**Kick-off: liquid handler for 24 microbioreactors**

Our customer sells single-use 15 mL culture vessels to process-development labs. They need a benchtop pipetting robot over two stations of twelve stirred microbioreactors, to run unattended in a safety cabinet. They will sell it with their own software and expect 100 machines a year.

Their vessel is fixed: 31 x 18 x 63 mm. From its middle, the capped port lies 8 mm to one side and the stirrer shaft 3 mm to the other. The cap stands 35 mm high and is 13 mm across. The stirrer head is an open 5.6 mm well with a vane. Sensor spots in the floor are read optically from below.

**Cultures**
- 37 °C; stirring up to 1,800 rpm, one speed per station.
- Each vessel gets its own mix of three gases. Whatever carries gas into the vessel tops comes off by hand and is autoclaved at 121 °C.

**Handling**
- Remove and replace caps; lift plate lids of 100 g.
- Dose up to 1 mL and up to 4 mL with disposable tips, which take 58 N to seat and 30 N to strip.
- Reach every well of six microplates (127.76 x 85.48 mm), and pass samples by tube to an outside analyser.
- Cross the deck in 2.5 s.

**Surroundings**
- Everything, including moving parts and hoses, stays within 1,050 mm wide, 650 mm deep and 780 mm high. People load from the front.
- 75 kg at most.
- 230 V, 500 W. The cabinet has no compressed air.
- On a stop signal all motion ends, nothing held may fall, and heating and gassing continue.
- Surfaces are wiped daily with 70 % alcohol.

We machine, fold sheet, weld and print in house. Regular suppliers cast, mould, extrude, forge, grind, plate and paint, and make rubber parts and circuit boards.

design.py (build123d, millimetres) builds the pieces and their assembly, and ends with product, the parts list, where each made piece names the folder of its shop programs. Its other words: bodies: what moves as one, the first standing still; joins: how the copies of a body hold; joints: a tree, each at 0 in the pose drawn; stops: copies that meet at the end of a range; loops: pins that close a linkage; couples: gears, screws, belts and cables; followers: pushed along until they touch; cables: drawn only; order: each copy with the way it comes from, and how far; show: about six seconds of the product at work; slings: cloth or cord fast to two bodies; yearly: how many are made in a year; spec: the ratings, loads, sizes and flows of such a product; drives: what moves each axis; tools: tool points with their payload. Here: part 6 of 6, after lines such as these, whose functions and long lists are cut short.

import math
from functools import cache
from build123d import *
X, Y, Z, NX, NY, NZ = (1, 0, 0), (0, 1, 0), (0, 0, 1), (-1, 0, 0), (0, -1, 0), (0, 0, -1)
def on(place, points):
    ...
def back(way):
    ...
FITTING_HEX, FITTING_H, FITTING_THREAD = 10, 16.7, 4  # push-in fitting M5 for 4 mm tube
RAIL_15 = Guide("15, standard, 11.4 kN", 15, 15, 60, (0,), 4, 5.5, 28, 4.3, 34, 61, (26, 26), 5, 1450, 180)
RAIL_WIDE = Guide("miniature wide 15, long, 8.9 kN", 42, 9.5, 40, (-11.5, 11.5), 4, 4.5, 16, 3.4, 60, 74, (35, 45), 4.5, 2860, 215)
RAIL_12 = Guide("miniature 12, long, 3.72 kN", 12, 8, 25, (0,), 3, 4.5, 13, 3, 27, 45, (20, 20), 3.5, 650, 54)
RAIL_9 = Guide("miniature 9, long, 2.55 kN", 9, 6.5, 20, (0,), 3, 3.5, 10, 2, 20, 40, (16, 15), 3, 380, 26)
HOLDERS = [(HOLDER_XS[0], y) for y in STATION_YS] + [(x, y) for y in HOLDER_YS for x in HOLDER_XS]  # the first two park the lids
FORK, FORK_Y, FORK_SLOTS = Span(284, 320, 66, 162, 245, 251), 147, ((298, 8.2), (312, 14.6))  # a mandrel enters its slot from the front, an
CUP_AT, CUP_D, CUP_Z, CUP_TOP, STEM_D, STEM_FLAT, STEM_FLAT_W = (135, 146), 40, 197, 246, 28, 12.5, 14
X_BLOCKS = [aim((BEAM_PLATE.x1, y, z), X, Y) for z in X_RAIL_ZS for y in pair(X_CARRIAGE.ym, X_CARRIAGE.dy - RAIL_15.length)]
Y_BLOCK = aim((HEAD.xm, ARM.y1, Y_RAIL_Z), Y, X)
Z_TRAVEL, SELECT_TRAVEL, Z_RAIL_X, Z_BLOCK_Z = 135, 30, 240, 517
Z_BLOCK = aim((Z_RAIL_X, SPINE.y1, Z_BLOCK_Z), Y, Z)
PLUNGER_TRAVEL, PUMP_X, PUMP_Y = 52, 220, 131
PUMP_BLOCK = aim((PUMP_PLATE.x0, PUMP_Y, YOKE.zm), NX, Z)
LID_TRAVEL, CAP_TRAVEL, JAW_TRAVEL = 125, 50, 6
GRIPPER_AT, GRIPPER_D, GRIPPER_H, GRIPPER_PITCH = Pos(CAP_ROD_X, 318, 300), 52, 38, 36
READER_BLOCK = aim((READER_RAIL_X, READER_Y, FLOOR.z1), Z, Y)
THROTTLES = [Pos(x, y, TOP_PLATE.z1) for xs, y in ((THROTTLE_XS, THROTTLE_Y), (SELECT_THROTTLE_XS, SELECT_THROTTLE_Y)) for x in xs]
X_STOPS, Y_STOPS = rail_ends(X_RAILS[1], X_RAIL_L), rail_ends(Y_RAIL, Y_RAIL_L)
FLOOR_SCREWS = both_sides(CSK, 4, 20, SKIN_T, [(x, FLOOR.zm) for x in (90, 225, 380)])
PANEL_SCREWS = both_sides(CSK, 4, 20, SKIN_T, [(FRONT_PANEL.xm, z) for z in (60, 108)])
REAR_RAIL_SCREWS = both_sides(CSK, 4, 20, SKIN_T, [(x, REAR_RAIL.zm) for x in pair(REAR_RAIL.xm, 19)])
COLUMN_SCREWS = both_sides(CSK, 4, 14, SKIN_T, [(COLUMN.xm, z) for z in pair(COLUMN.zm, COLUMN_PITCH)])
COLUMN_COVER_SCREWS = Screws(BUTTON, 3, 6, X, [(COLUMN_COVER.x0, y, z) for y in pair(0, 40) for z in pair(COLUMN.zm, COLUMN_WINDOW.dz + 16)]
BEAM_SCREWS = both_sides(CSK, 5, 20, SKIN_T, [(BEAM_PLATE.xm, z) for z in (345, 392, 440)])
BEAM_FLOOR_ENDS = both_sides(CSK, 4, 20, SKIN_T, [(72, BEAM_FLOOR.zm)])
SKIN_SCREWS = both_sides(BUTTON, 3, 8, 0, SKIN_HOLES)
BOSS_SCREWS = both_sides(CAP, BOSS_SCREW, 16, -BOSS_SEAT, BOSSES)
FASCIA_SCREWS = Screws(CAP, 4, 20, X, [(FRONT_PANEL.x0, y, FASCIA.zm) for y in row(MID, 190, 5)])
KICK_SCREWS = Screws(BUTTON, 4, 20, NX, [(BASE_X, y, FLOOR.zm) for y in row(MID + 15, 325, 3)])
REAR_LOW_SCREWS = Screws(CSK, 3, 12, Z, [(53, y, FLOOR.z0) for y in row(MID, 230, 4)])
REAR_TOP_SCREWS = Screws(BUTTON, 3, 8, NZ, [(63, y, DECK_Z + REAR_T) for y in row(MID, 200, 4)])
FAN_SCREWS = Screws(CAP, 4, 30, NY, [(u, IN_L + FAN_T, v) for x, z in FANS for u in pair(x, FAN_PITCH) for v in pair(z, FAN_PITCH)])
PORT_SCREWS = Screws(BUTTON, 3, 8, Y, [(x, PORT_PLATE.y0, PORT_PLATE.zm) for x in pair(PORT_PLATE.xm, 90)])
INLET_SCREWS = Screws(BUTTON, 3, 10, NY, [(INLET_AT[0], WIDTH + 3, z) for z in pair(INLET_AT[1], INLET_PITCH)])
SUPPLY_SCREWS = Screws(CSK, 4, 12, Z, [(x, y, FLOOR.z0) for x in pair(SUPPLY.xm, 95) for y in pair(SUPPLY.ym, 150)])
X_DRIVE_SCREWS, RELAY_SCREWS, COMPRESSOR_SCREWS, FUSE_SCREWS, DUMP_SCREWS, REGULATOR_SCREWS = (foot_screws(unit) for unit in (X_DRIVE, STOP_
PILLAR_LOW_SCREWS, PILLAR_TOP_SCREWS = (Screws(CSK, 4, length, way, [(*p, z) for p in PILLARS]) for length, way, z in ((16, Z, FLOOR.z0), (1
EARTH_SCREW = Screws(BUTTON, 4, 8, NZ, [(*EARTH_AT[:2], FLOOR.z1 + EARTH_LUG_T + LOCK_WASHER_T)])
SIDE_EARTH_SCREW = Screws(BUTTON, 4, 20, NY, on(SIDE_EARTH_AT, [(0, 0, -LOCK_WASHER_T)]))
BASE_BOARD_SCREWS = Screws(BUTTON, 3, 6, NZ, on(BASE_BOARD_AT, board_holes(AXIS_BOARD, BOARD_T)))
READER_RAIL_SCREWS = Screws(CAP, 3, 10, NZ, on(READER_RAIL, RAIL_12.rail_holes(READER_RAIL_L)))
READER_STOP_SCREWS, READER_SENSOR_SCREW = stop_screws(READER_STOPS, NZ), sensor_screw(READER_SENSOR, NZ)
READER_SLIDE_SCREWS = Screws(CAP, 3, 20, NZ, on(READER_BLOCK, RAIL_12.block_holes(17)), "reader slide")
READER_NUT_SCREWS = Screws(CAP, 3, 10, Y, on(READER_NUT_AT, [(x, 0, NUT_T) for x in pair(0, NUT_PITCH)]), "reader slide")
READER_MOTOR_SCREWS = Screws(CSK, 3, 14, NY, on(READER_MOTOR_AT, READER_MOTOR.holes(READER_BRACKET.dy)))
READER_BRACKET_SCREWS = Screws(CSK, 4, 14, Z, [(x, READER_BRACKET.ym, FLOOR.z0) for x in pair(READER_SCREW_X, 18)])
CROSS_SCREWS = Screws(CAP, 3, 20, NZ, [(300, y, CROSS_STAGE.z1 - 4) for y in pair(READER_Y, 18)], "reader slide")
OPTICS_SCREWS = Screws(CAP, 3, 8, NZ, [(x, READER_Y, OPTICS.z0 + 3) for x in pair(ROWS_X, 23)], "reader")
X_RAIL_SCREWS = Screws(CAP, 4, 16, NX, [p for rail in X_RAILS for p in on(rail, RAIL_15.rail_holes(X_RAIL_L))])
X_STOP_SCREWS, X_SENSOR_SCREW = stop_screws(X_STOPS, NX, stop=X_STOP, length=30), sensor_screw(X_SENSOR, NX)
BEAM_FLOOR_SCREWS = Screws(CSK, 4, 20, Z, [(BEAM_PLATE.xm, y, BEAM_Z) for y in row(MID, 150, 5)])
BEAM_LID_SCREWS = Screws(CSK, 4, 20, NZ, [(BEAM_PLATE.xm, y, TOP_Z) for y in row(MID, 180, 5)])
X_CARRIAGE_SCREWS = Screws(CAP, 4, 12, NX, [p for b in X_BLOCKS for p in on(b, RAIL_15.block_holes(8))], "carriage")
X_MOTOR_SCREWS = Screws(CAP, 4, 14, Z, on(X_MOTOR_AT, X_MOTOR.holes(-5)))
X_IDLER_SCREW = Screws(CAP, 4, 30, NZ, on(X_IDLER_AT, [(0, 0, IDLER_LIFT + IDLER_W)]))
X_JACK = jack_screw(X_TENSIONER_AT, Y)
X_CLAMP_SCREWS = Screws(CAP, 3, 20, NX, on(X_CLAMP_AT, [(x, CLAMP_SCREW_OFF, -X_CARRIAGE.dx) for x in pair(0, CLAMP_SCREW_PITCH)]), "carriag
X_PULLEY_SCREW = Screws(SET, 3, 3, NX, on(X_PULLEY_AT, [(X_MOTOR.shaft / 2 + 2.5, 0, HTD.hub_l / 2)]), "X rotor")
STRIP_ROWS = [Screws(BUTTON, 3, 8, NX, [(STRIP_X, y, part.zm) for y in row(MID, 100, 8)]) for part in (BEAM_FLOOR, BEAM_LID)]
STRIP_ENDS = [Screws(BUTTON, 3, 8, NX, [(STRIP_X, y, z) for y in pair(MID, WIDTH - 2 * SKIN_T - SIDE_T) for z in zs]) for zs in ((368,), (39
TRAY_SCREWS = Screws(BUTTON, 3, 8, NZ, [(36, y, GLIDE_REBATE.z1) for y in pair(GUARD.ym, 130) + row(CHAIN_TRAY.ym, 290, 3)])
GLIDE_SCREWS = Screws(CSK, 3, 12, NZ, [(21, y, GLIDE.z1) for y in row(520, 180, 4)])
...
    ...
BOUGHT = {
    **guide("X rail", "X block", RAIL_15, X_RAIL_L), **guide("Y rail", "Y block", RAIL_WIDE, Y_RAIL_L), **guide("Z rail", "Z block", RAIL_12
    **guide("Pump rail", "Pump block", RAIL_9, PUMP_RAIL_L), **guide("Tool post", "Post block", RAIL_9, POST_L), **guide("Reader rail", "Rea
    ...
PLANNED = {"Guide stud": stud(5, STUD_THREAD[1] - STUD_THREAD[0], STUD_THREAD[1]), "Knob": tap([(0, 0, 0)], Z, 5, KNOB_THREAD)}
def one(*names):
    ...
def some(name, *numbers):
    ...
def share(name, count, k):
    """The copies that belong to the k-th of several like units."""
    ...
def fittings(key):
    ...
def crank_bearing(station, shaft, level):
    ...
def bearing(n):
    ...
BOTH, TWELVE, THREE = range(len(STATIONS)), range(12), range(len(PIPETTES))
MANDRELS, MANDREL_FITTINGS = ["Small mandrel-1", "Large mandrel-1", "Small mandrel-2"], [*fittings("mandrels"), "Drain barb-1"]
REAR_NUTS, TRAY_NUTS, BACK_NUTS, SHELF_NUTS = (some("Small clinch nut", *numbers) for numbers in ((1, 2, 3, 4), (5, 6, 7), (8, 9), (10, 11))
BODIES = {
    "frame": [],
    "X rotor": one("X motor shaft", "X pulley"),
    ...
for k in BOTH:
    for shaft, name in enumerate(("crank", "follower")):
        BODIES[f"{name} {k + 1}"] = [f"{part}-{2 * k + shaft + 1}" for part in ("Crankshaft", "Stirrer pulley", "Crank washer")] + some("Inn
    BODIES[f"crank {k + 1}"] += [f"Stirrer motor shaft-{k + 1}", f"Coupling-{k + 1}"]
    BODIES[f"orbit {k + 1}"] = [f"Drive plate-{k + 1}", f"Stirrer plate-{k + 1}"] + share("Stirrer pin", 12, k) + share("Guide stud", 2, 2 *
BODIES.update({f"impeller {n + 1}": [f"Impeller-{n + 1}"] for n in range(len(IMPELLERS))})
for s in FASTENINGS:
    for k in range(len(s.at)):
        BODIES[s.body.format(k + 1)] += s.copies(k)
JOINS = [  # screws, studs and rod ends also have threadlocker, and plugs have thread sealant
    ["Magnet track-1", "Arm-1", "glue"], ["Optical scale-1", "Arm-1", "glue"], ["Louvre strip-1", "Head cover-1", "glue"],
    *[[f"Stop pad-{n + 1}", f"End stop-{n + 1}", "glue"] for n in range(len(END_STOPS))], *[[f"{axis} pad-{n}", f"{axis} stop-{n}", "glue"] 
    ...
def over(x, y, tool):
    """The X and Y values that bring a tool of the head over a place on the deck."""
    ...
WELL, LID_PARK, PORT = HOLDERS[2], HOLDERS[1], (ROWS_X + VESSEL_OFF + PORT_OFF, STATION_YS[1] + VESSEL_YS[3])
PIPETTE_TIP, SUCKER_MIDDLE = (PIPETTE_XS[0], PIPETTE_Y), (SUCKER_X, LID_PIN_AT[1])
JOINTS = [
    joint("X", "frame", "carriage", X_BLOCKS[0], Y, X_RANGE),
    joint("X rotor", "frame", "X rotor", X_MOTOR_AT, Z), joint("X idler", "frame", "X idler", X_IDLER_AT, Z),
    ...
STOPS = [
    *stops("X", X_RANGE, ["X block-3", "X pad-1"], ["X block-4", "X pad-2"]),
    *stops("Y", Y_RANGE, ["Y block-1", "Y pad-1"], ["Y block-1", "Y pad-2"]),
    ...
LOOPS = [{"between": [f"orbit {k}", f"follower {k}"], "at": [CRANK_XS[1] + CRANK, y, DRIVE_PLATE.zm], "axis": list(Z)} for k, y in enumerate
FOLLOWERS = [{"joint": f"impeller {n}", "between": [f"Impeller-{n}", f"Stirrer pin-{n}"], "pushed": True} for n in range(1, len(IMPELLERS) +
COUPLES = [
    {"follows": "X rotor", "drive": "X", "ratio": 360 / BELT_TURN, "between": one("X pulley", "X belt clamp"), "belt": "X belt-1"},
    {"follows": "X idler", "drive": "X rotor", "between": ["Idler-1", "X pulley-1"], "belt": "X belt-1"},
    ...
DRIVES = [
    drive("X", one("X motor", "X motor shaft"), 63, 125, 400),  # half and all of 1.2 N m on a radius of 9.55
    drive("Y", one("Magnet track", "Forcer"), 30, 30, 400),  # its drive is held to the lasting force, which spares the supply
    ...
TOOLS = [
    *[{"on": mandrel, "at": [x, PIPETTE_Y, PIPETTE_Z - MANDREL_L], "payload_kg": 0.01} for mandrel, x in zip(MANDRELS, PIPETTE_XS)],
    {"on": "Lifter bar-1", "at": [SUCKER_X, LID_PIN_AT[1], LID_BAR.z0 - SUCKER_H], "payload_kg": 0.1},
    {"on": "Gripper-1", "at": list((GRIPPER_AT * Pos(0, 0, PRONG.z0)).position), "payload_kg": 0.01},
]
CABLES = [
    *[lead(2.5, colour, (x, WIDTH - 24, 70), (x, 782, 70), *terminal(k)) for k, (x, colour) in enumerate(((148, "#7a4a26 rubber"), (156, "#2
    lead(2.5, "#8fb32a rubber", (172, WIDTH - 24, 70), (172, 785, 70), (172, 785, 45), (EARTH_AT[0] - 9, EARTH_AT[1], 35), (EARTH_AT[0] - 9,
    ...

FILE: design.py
# ---------------------------------------------------------------- order of assembly
def put(what, way=None, travel=60, **more):
    what = [what] if isinstance(what, str) else what
    return {"put": what, **({"from": list(way), "travel": travel} if way else {}), **more}


def group(name, way, travel, *steps):
    return [{"group": name, "steps": flat(steps)}, put("@" + name, way, travel) if travel else put("@" + name, path=way)]


def flat(steps):
    return [s for step in steps for s in (flat(step) if isinstance(step, list) else [step])]


def screw_in(*sets, unit=0):
    return [put(s.copies(unit), back(s.way), s.length + 5) for s in sets]


def screw_rail(s, blocks, g, names, shift):
    """The carriages are slid aside for the screws that they cover."""
    covered = [c for c, p in zip(s.copies(), s.points) if any(abs((b.inverse() * Pos(*p)).position.X) < g.length / 2 + 6 for b in blocks)]
    return [put([c for c in s.copies() if c not in covered], back(s.way), s.length + 10), put(covered, back(s.way), s.length + 10, aside={name: list(shift) for name in names})]


def stop_steps(k, way, block="End stop", rubber="Stop pad", places=END_STOPS):
    return [group(f"{block} {n}".lower(), way, 30, put(f"{block}-{n}"), put(f"{rubber}-{n}", on(Rot(*places[n - 1].orientation), [NX])[0], 5)) for n in (2 * k + 1, 2 * k + 2)]


def idler_steps(k, way, screw, jack):
    return [group(f"idler {k}", way, 40, put(f"Idler-{k}"), put(bearing(2 * k - 1), way, 20), put(bearing(2 * k), way, 20), put(f"Idler sleeve-{k}", back(way), 20)),
            put(f"Tensioner-{k}", back(way), 12), screw_in(screw, jack)]

def station_steps(k):
    n = k + 1

    def own(*names):
        return [f"{name}-{n}" for name in names]

    def rings(level):
        return [put(bearing(crank_bearing(k, shaft, level)), NZ if level == 2 else Z, 20) for shaft in (0, 1)]

    return [
        group(f"station {n}", Z, 150,
              put(own("Station plate")), put(share("Deck pin", 2, k) + share("Pane", 2, k) + own("Lead bush"), Z, 15), [put(strip, way, 5) for strip, way in [zip(some("Seam strip", 1, 2), (NY, Y)), [("Seam strip-3", Y)]][k]],
              put(own("Stirrer motor", "Stirrer motor shaft"), NZ), screw_in(STIR_MOTOR_SCREWS, unit=k),
              group(f"manifold {n}", NZ, 60, put(own("Gas manifold")), put(share("Restrictor", 12, k), X, 15), put(share("Gas elbow", 12, k), X, 10)), screw_in(MANIFOLD_SCREWS, unit=k), put(own("Riser seal"), Z, 10),
              put(share("Nylon washer", 3, k), Z, 10), put(own("Heat block"), Z), screw_in(HEAT_BLOCK_SCREWS, unit=k), put(own("Heater"), Y, 140), put(own("Probe"), NX, 30), put(own("Thermal cut-out"), Z, 30), screw_in(CUTOUT_SCREWS, unit=k),
              put(share("Station post", 4, k) + share("Tube comb", 2, k), Z, 30), screw_in(POST_LOW_SCREWS, COMB_SCREWS, unit=k),
              put(share("Valve bank", 3, k), NZ, 40), screw_in(BANK_SCREWS, unit=k), put(share("Long standoff", 4, k), NZ, 40),
              put(fittings(f"banks {n}"), Y, 20), screw_in(BANK_PLUGS, unit=k), put(own("Station board"), NZ, 30), screw_in(STATION_BOARD_SCREWS, unit=k),
              put(own("Coupling"), Z, 40),
              group(f"stirrer drive {n}", Z, 60,
                    put(own("Station top")), put(share("Gas nipple", 12, k), NZ, 10), rings(0), rings(1), put(share("Crankshaft", 2, k), Z, 60), put(share("Guide stud", 2, 2 * k), NZ, 40),
                    group(f"stirrer belt {n}", NZ, 35, put(share("Stirrer pulley", 2, k)), put(own("Stirrer belt"), in_place="wound")), screw_in(*STIR_PULLEY_SCREWS, unit=k),
                    group(f"drive plate {n}", Z, 30, put(own("Drive plate")), rings(2), put(share("Guide stud", 2, 2 * k + 1), NZ, 25)), put(share("Crank washer", 2, k), Z, 10), screw_in(*CRANK_SCREWS, unit=k)),
              screw_in(POST_TOP_SCREWS, COUPLING_SCREWS, unit=k),
              put(own("Drive cover"), NX, 120), screw_in(DRIVE_COVER_SCREWS, unit=k),
              [[put(f"Clear side-{2 * k + side + 1}", way, 20), screw_in(CLEAR_SIDE_SCREWS[side], unit=k)] for side, way in enumerate((NY, Y))],
              put(own("Clear front"), X, 20), screw_in(FRONT_KNOBS, unit=k)),
        put(STATION_SCREWS.copies(k), Z, 140),
        [put([f"{part}-{12 * k + v + 1}" for part in ("Vessel", "Impeller", "Vessel cap")], Z, 110) for v in TWELVE],
        group(f"clamp plate {n}", Z, 50, put(own("Clamp plate")), screw_in(*GALLERY_PLUGS, unit=k), put(share("Port seal", 24, k), NZ, 10)),
        put(share("Knob", 2, 2 * k), Z, 30),
        group(f"stirrer plate {n}", Z, 50, put(own("Stirrer plate")), put(share("Stirrer pin", 12, k), NZ, 10)), put(share("Knob", 2, 2 * k + 1), Z, 30),
    ]


BASE_STEPS = [
    put("Floor-1"), put(share("Foot", 6, 0), NZ, 20),
    put(one("Power supply", "Fuse block", "X drive", "Stop relay", "Compressor", "Dump valve", "Gas regulators"), Z),
    screw_in(SUPPLY_SCREWS, FUSE_SCREWS, X_DRIVE_SCREWS, RELAY_SCREWS, COMPRESSOR_SCREWS, DUMP_SCREWS, REGULATOR_SCREWS),
    put("Earth lug-1", Z, 10), put("Lock washer-1", Z, 10), screw_in(EARTH_SCREW),
    put(share("Short standoff", 4, 0), Z, 20), put("Axis board-1", Z), screw_in(BASE_BOARD_SCREWS),
    put(one("Reader rail", "Reader block"), Z), screw_rail(READER_RAIL_SCREWS, [READER_BLOCK], RAIL_12, one("Reader block"), (0, 100, 0)),
    stop_steps(1, Z), put("Home sensor-3", Z, 30), screw_in(READER_STOP_SCREWS, READER_SENSOR_SCREW),
    group("reader slide", Z, 60, put("Reader slide-1"), put("Reader nut-1", NY, 20), screw_in(READER_NUT_SCREWS)), screw_in(READER_SLIDE_SCREWS),
    group("reader motor", NY, 340, put("Reader bracket-1"), put(one("Reader motor", "Reader spindle"), NY, 340), screw_in(READER_MOTOR_SCREWS)), screw_in(READER_BRACKET_SCREWS),
    put(one("Cross stage", "Cross table"), Z), screw_in(CROSS_SCREWS), put("Optical head-1", Z), screw_in(OPTICS_SCREWS),
    put(some("Deck pillar", 1, 2), Z, 30), screw_in(PILLAR_LOW_SCREWS),
    group("left side", NY, 60, put("Left plate-1"), put(some("Fan", 1, 2), Y, 30), screw_in(FAN_SCREWS)), screw_in(FLOOR_SCREWS[0]),
    group("right side", Y, 60, put("Right plate-1"), put(fittings("gas in"), NY, 20), put(fittings("gas out"), Y, 20)), screw_in(FLOOR_SCREWS[1]),
    group("front", X, 60, put("Front panel-1"), put("Fascia-1", X, 30), screw_in(FASCIA_SCREWS)), screw_in(KICK_SCREWS, *PANEL_SCREWS),
    put("Rear rail-1", NX, 100), screw_in(*REAR_RAIL_SCREWS), group("rear panel", NX, 80, put("Rear panel-1"), put(REAR_NUTS, Z, 5)), screw_in(REAR_LOW_SCREWS, REAR_TOP_SCREWS),
    put(some("Column", 1, 2), NX, 80), screw_in(*COLUMN_SCREWS),
]
DECK_STEPS = [
    station_steps(0), station_steps(1),
    group("left deck", Z, 150,
          put("Left deck-1"), put(f"Deck pin-{len(DECK_PINS)}", Z, 15), put(one("Stripper post", "Cup stem"), Z, 30), screw_in(POST_FOOT_SCREWS, STEM_SCREW), put(fittings("cup"), NX, 20), put("Cup seal-1", Z, 10), put("Sample cup-1", Z, 20),
          put("Stripper shelf-1", Z, 20), screw_in(SHELF_SCREWS), put("Stripper fork-1", NZ, 20), screw_in(FORK_SCREWS)),
    group("right deck", Z, 150, put("Right deck-1"), put(some("Deck pin", *range(5, len(DECK_PINS))), Z, 15)),
    put(LEFT_DECK_SCREWS.copies() + RIGHT_DECK_SCREWS.copies(), Z, 140), screw_in(PILLAR_TOP_SCREWS), put(share("Plate holder", len(HOLDERS), 0), Z, 40),
]
BEAM_STEPS = [
    group("beam", Z, 250,
          put("Beam plate-1"), [put([f"X rail-{k + 1}", *share("X block", 2, k)], X, 40) for k in (0, 1)], screw_rail(X_RAIL_SCREWS, X_BLOCKS, RAIL_15, share("X block", 4, 0), (0, 300, 0)),
          stop_steps(0, X, "X stop", "X pad", X_STOPS), put("Home sensor-1", X, 30), screw_in(X_STOP_SCREWS, X_SENSOR_SCREW),
          group("beam floor", X, 90,
                put("Beam floor-1"), group("X motor", NZ, 40, put(one("X motor", "X motor shaft")), put("X pulley-1", Z, 30), screw_in(X_PULLEY_SCREW)), screw_in(X_MOTOR_SCREWS), idler_steps(1, Z, X_IDLER_SCREW, X_JACK)),
          screw_in(BEAM_FLOOR_SCREWS),
          put("X belt-1", in_place="wound"), put("X belt clamp-1", path=[[0, 0, 11], [60, 0, 0]]), group("X carriage", X, 60, put("X carriage-1"), put(some("Dowel", 1, 2), X, 10)), screw_in(X_CARRIAGE_SCREWS), screw_in(X_CLAMP_SCREWS),
          put("Beam lid-1", Z, 30), screw_in(BEAM_LID_SCREWS)),
    screw_in(*BEAM_SCREWS, *BEAM_FLOOR_ENDS),
    group("outlet cover", NX, 20, put("Outlet cover-1"), put("Grommet-1", NX, 10)), put("Column cover-1", NX, 20), screw_in(COLUMN_COVER_SCREWS), screw_in(COLUMN_COVER_SCREWS, unit=1),
    put(one("Lower strip", "Middle strip", "Upper strip"), X, 20), screw_in(*STRIP_ROWS, *STRIP_ENDS),
    put("Chain tray-1", Z, 30), group("cable guard", Z, 30, put("Cable guard-1"), put("Grommet-2", X, 10)), screw_in(TRAY_SCREWS), put("Glide strip-1", Z, 50), screw_in(GLIDE_SCREWS),
    put(some("Tube clip", 1, 2) + ["Drain valve-1"], NX, 30), screw_in(CLIP_SCREWS, DRAIN_VALVE_SCREWS),
    put("Left skin-1", NY, 30), put("Right skin-1", Y, 30), screw_in(*SKIN_SCREWS), put(some("Boss", 1, 2), NY, 20), put(some("Boss", 3, 4), Y, 20), screw_in(*BOSS_SCREWS),
    put("Boss plug-1", NY, 10), put("Boss plug-2", Y, 10),
    group("ports", NY, 30, put("Port plate-1"), put(["Data socket-1", *some("USB socket", 1, 2)], Y, 20), put(some("Jack post", 1, 2), NY, 10), put("Stop socket-1", NY, 20), put("Panel nut-1", Y, 20)), screw_in(PORT_SCREWS),
    put("Mains inlet-1", Y, 40), screw_in(INLET_SCREWS),
    put("Lock washer-2", Y, 10), screw_in(SIDE_EARTH_SCREW), [put(part, NY, 12) for part in ("Lock washer-3", "Earth lug-2", "Lock nut-1")],
]
PIPETTE_STEPS = group(
    "Z slide", Y, 80,
    put("Z plate-1"), [[put([f"Selector-{k + 1}", f"Selector table-{k + 1}"], Y, 30), screw_in(SELECTOR_SCREWS, unit=k)] for k in THREE])
MANDREL_STEPS = [[put(f"Mandrel holder-{k + 1}", Y, 30), screw_in(HOLDER_SCREWS, unit=k), put(MANDRELS[k], NZ, 20), screw_in(MANDREL_SCREW, unit=k), put(MANDREL_FITTINGS[k], Z, 10)] for k in THREE]
PUMP_STEPS = group(
    "pump", NY, 100,
    put("Pump plate-1"), put(one("Pump rail", "Pump block"), NX, 20), screw_rail(PUMP_RAIL_SCREWS, [PUMP_BLOCK], RAIL_9, one("Pump block"), (0, 0, PLUNGER_TRAVEL)),
    group("yoke", NX, 40, put("Yoke-1"), put("Pump nut-1", Z, 20), screw_in(PUMP_NUT_SCREWS)), screw_in(YOKE_SCREWS),
    group("barrel", Z, 150, put("Barrel-1"), [group(f"{size} piston".lower(), NZ, 15, put(f"{size} piston-1"), put(f"{size} piston seal-1", Z, 10)) for size in ("Small", "Large")]),
    screw_in(BARREL_SCREWS, PISTON_SCREWS), put(fittings("barrel"), Z, 20),
    group("pump motor", NZ, 110, put("Pump foot-1"), put(one("Pump motor", "Pump spindle"), NZ, 110), screw_in(PUMP_MOTOR_SCREWS)), screw_in(PUMP_FOOT_SCREWS),
    put(one("Y drive", "Air valve block"), X, 40), screw_in(Y_DRIVE_SCREWS, AIR_VALVE_SCREWS))

TOOL_STEPS = group(
    "tools", NZ, 300,
    put("Tool plate-1"), put("Tool shelf-1", NZ, 20), screw_in(TOOL_SHELF_SCREWS),
    put(one("Tool post", "Post block"), NY, 40), screw_in(LID_BLOCK_SCREWS), put(["Tool post-2", "Post block-2"], NY, 60), screw_in(CAP_BLOCK_SCREWS),
    put(one("Lifter cylinder", "Lifter rod"), Z, 50), put(one("Decapper cylinder", "Decapper rod"), Z, 50),
    group("lifter", NZ, 80,
          put("Lifter bar-1"), screw_in(LID_PLUG), put("Vacuum fitting-1", Z, 20), put("Lid switch-1", NZ, 30), put(some("Suction stem", 1, 2), NZ, 20), put(some("Suction cup", 1, 2), NZ, 20)),
    screw_in(LID_POST_SCREWS),
    group("decapper", NZ, 100,
          put(["Gripper-1", "Gripper switch-1", *some("Jaw", 1, 2)]), put(some("Finger", 1, 2), NZ, 20), screw_in(FINGER_SCREWS), screw_in(FINGER_SCREWS, unit=1), put("Decapper foot-1", Z, 20), screw_in(GRIPPER_SCREWS)),
    screw_in(CAP_POST_SCREWS))
HEAD_STEPS = [
    group("arm bracket", X, 40, put("Arm bracket-1"), put(some("Arm dowel", 1, 2), NY, 12)), screw_in(BRACKET_SCREWS),
    group("arm and head", [[0, -10, 0], [450, 0, 0]], None,
          put("Arm-1"), put("Magnet track-1", NZ, 20), put("Optical scale-1", Y, 20),
          put(one("Y rail", "Y block"), Y, 30), screw_rail(Y_RAIL_SCREWS, [Y_BLOCK], RAIL_WIDE, one("Y block"), (150, 0, 0)), stop_steps(0, Y, "Y stop", "Y pad", Y_STOPS), screw_in(Y_STOP_SCREWS),
          group("spine", Y, 80,
                put("Spine-1"), put(some("Dowel", 3, 4), Z, 10), put(one("Forcer", "Read head"), NY, 40), screw_in(FORCER_SCREWS, READ_HEAD_SCREWS),
                put(one("Z motor", "Z motor shaft"), NY, 40), screw_in(Z_MOTOR_SCREWS), put("Z pulley-1", Y, 30), screw_in(Z_PULLEY_SCREW), idler_steps(2, Y, Z_IDLER_SCREW, Z_JACK),
                put(one("Z rail", "Z block"), Y, 30), screw_rail(Z_RAIL_SCREWS, [Z_BLOCK], RAIL_12, one("Z block"), (0, 0, -100)),
                stop_steps(0, Y), put("Home sensor-2", Y, 20), screw_in(Z_STOP_SCREWS, Z_SENSOR_SCREW)),
          screw_in(SPINE_SCREWS), put("Z belt-1", in_place="wound"), PIPETTE_STEPS, screw_in(Z_PLATE_SCREWS), put("Z belt clamp-1", Y, 30), screw_in(Z_CLAMP_SCREWS), MANDREL_STEPS,
          put("Top plate-1", Z, 30), screw_in(TOP_SCREWS), PUMP_STEPS, screw_in(PUMP_PLATE_SCREWS), TOOL_STEPS, screw_in(TOOL_PLATE_SCREWS),
          group("vacuum pump", Z, 30, put("Vacuum pump-1"), put("Vacuum filter-1", Y, 10)), screw_in(VACUUM_SCREWS),
          put(["Sensor hub-1", *share("Flow control", len(THROTTLES), 0)], Z, 30), screw_in(HUB_SCREWS), [screw_in(THROTTLE_SCREWS, unit=k) for k in range(len(THROTTLES))],
          group("head back", NX, 250,
                put("Head back-1"), put(share("Clinch nut", 3, 0), Y, 10), put(share("Clinch nut", 3, 1), NY, 10), put(BACK_NUTS, X, 5), put(share("Clinch standoff", 4, 0), NX, 15), put("Grommet-3", NX, 15),
                put("Axis board-2", X, 30), screw_in(HEAD_BOARD_SCREWS), group("head tray", X, 30, put("Head tray-1"), put(TRAY_NUTS, X, 5)), screw_in(HEAD_TRAY_SCREWS),
                group("chain shelf", NX, 30, put("Chain shelf-1"), put(SHELF_NUTS, NZ, 5)), screw_in(CHAIN_SHELF_SCREWS)),
          screw_in(BACK_SCREWS, BACK_TOP_SCREWS)),
    screw_in(ARM_SCREWS), put("Cable chain-1", Z, 50), screw_in(*CHAIN_SCREWS), put(some("Chain tie", 1, 2), in_place="tied"), screw_in(TIE_SCREWS),
    group("head cover", X, 380, put("Head cover-1"), put("Louvre strip-1", Y, 20), put("Lamp-1", X, 20), put("Lamp nut-1", NX, 20)), screw_in(*COVER_SCREWS),
]


# ---------------------------------------------------------------- show
def jaws(opening):
    return {"jaw 1": opening, "jaw 2": opening}


MOVES = [
    (over(*WELL, SUCKER_MIDDLE), 0.8), ({"lid lifter": 116}, 0.4), ({"lid lifter": 0}, 0.3), (over(*LID_PARK, SUCKER_MIDDLE), 0.4), ({"lid lifter": 122}, 0.3), ({"lid lifter": 0}, 0.3),
    (over(*WELL, PIPETTE_TIP), 0.5), ({"Z": Z_TRAVEL, "select 1": SELECT_TRAVEL, "plunger": PLUNGER_TRAVEL}, 0.6), ({"plunger": 0}, 0.3), ({"Z": 0}, 0.4),
    ({**over(*PORT, tuple(GRIPPER_AT.position)), **jaws(JAW_TRAVEL), "reader X": 200}, 0.6), ({"decapper": CAP_TRAVEL}, 0.3), ({**jaws(4.7), "reader Y": 12}, 0.2), ({"decapper": 0}, 0.3),
    (over(*PORT, PIPETTE_TIP), 0.4), ({"Z": 100, "plunger": PLUNGER_TRAVEL}, 0.5), ({"Z": 0, "select 1": 0, "stirrer 1": 360, "stirrer 2": 360}, 0.6),
]

product = {
    "name": "Microbioreactor liquid handler, 24 vessels",
    "yearly": 100,
    "pieces": {**{name: {"folder": name.lower().replace(" ", "_"), "material": material, "finish": finish, **({"threads": PLANNED[name]} if name in PLANNED else {})}
                  for material, finish, names in MADE for name in names}, **BOUGHT},
    "bodies": BODIES,
    "joins": JOINS,
    "joints": JOINTS,
    "stops": STOPS,
    "loops": LOOPS,
    "followers": FOLLOWERS,
    "couples": COUPLES,
    "drives": DRIVES,
    "tools": TOOLS,
    "slings": [["Cable chain-1", "frame", "head"]],  # one carrier for both axes: its bend rolls along with X and opens with Y
    "cables": CABLES,
    "order": flat([BASE_STEPS, BEAM_STEPS, DECK_STEPS, HEAD_STEPS]),
    "show": [{"move": move, "seconds": seconds} for move, seconds in MOVES],
    "spec": {
        "grams": 67000,
        "volts": 230, "watts": 500,
        "loads": [{"on": "Large mandrel-1", "newtons": 58, "way": list(Z), "at": TOOLS[1]["at"]},  # seating a tip
                  {"on": "Stripper fork-1", "newtons": 30, "way": list(Z), "at": [FORK_SLOTS[0][0], FORK_Y - 6, FORK.z0]}],  # stripping it
        "flows": [{"of": "water", "bar": 0.01, "in": [*CUP_AT, CUP_TOP - 5], "out": list((FITTINGS["cup"][0] * Pos(0, 0, FITTING_H / 2)).position), "bore": 2}],  # the sample cup drains
    },
}
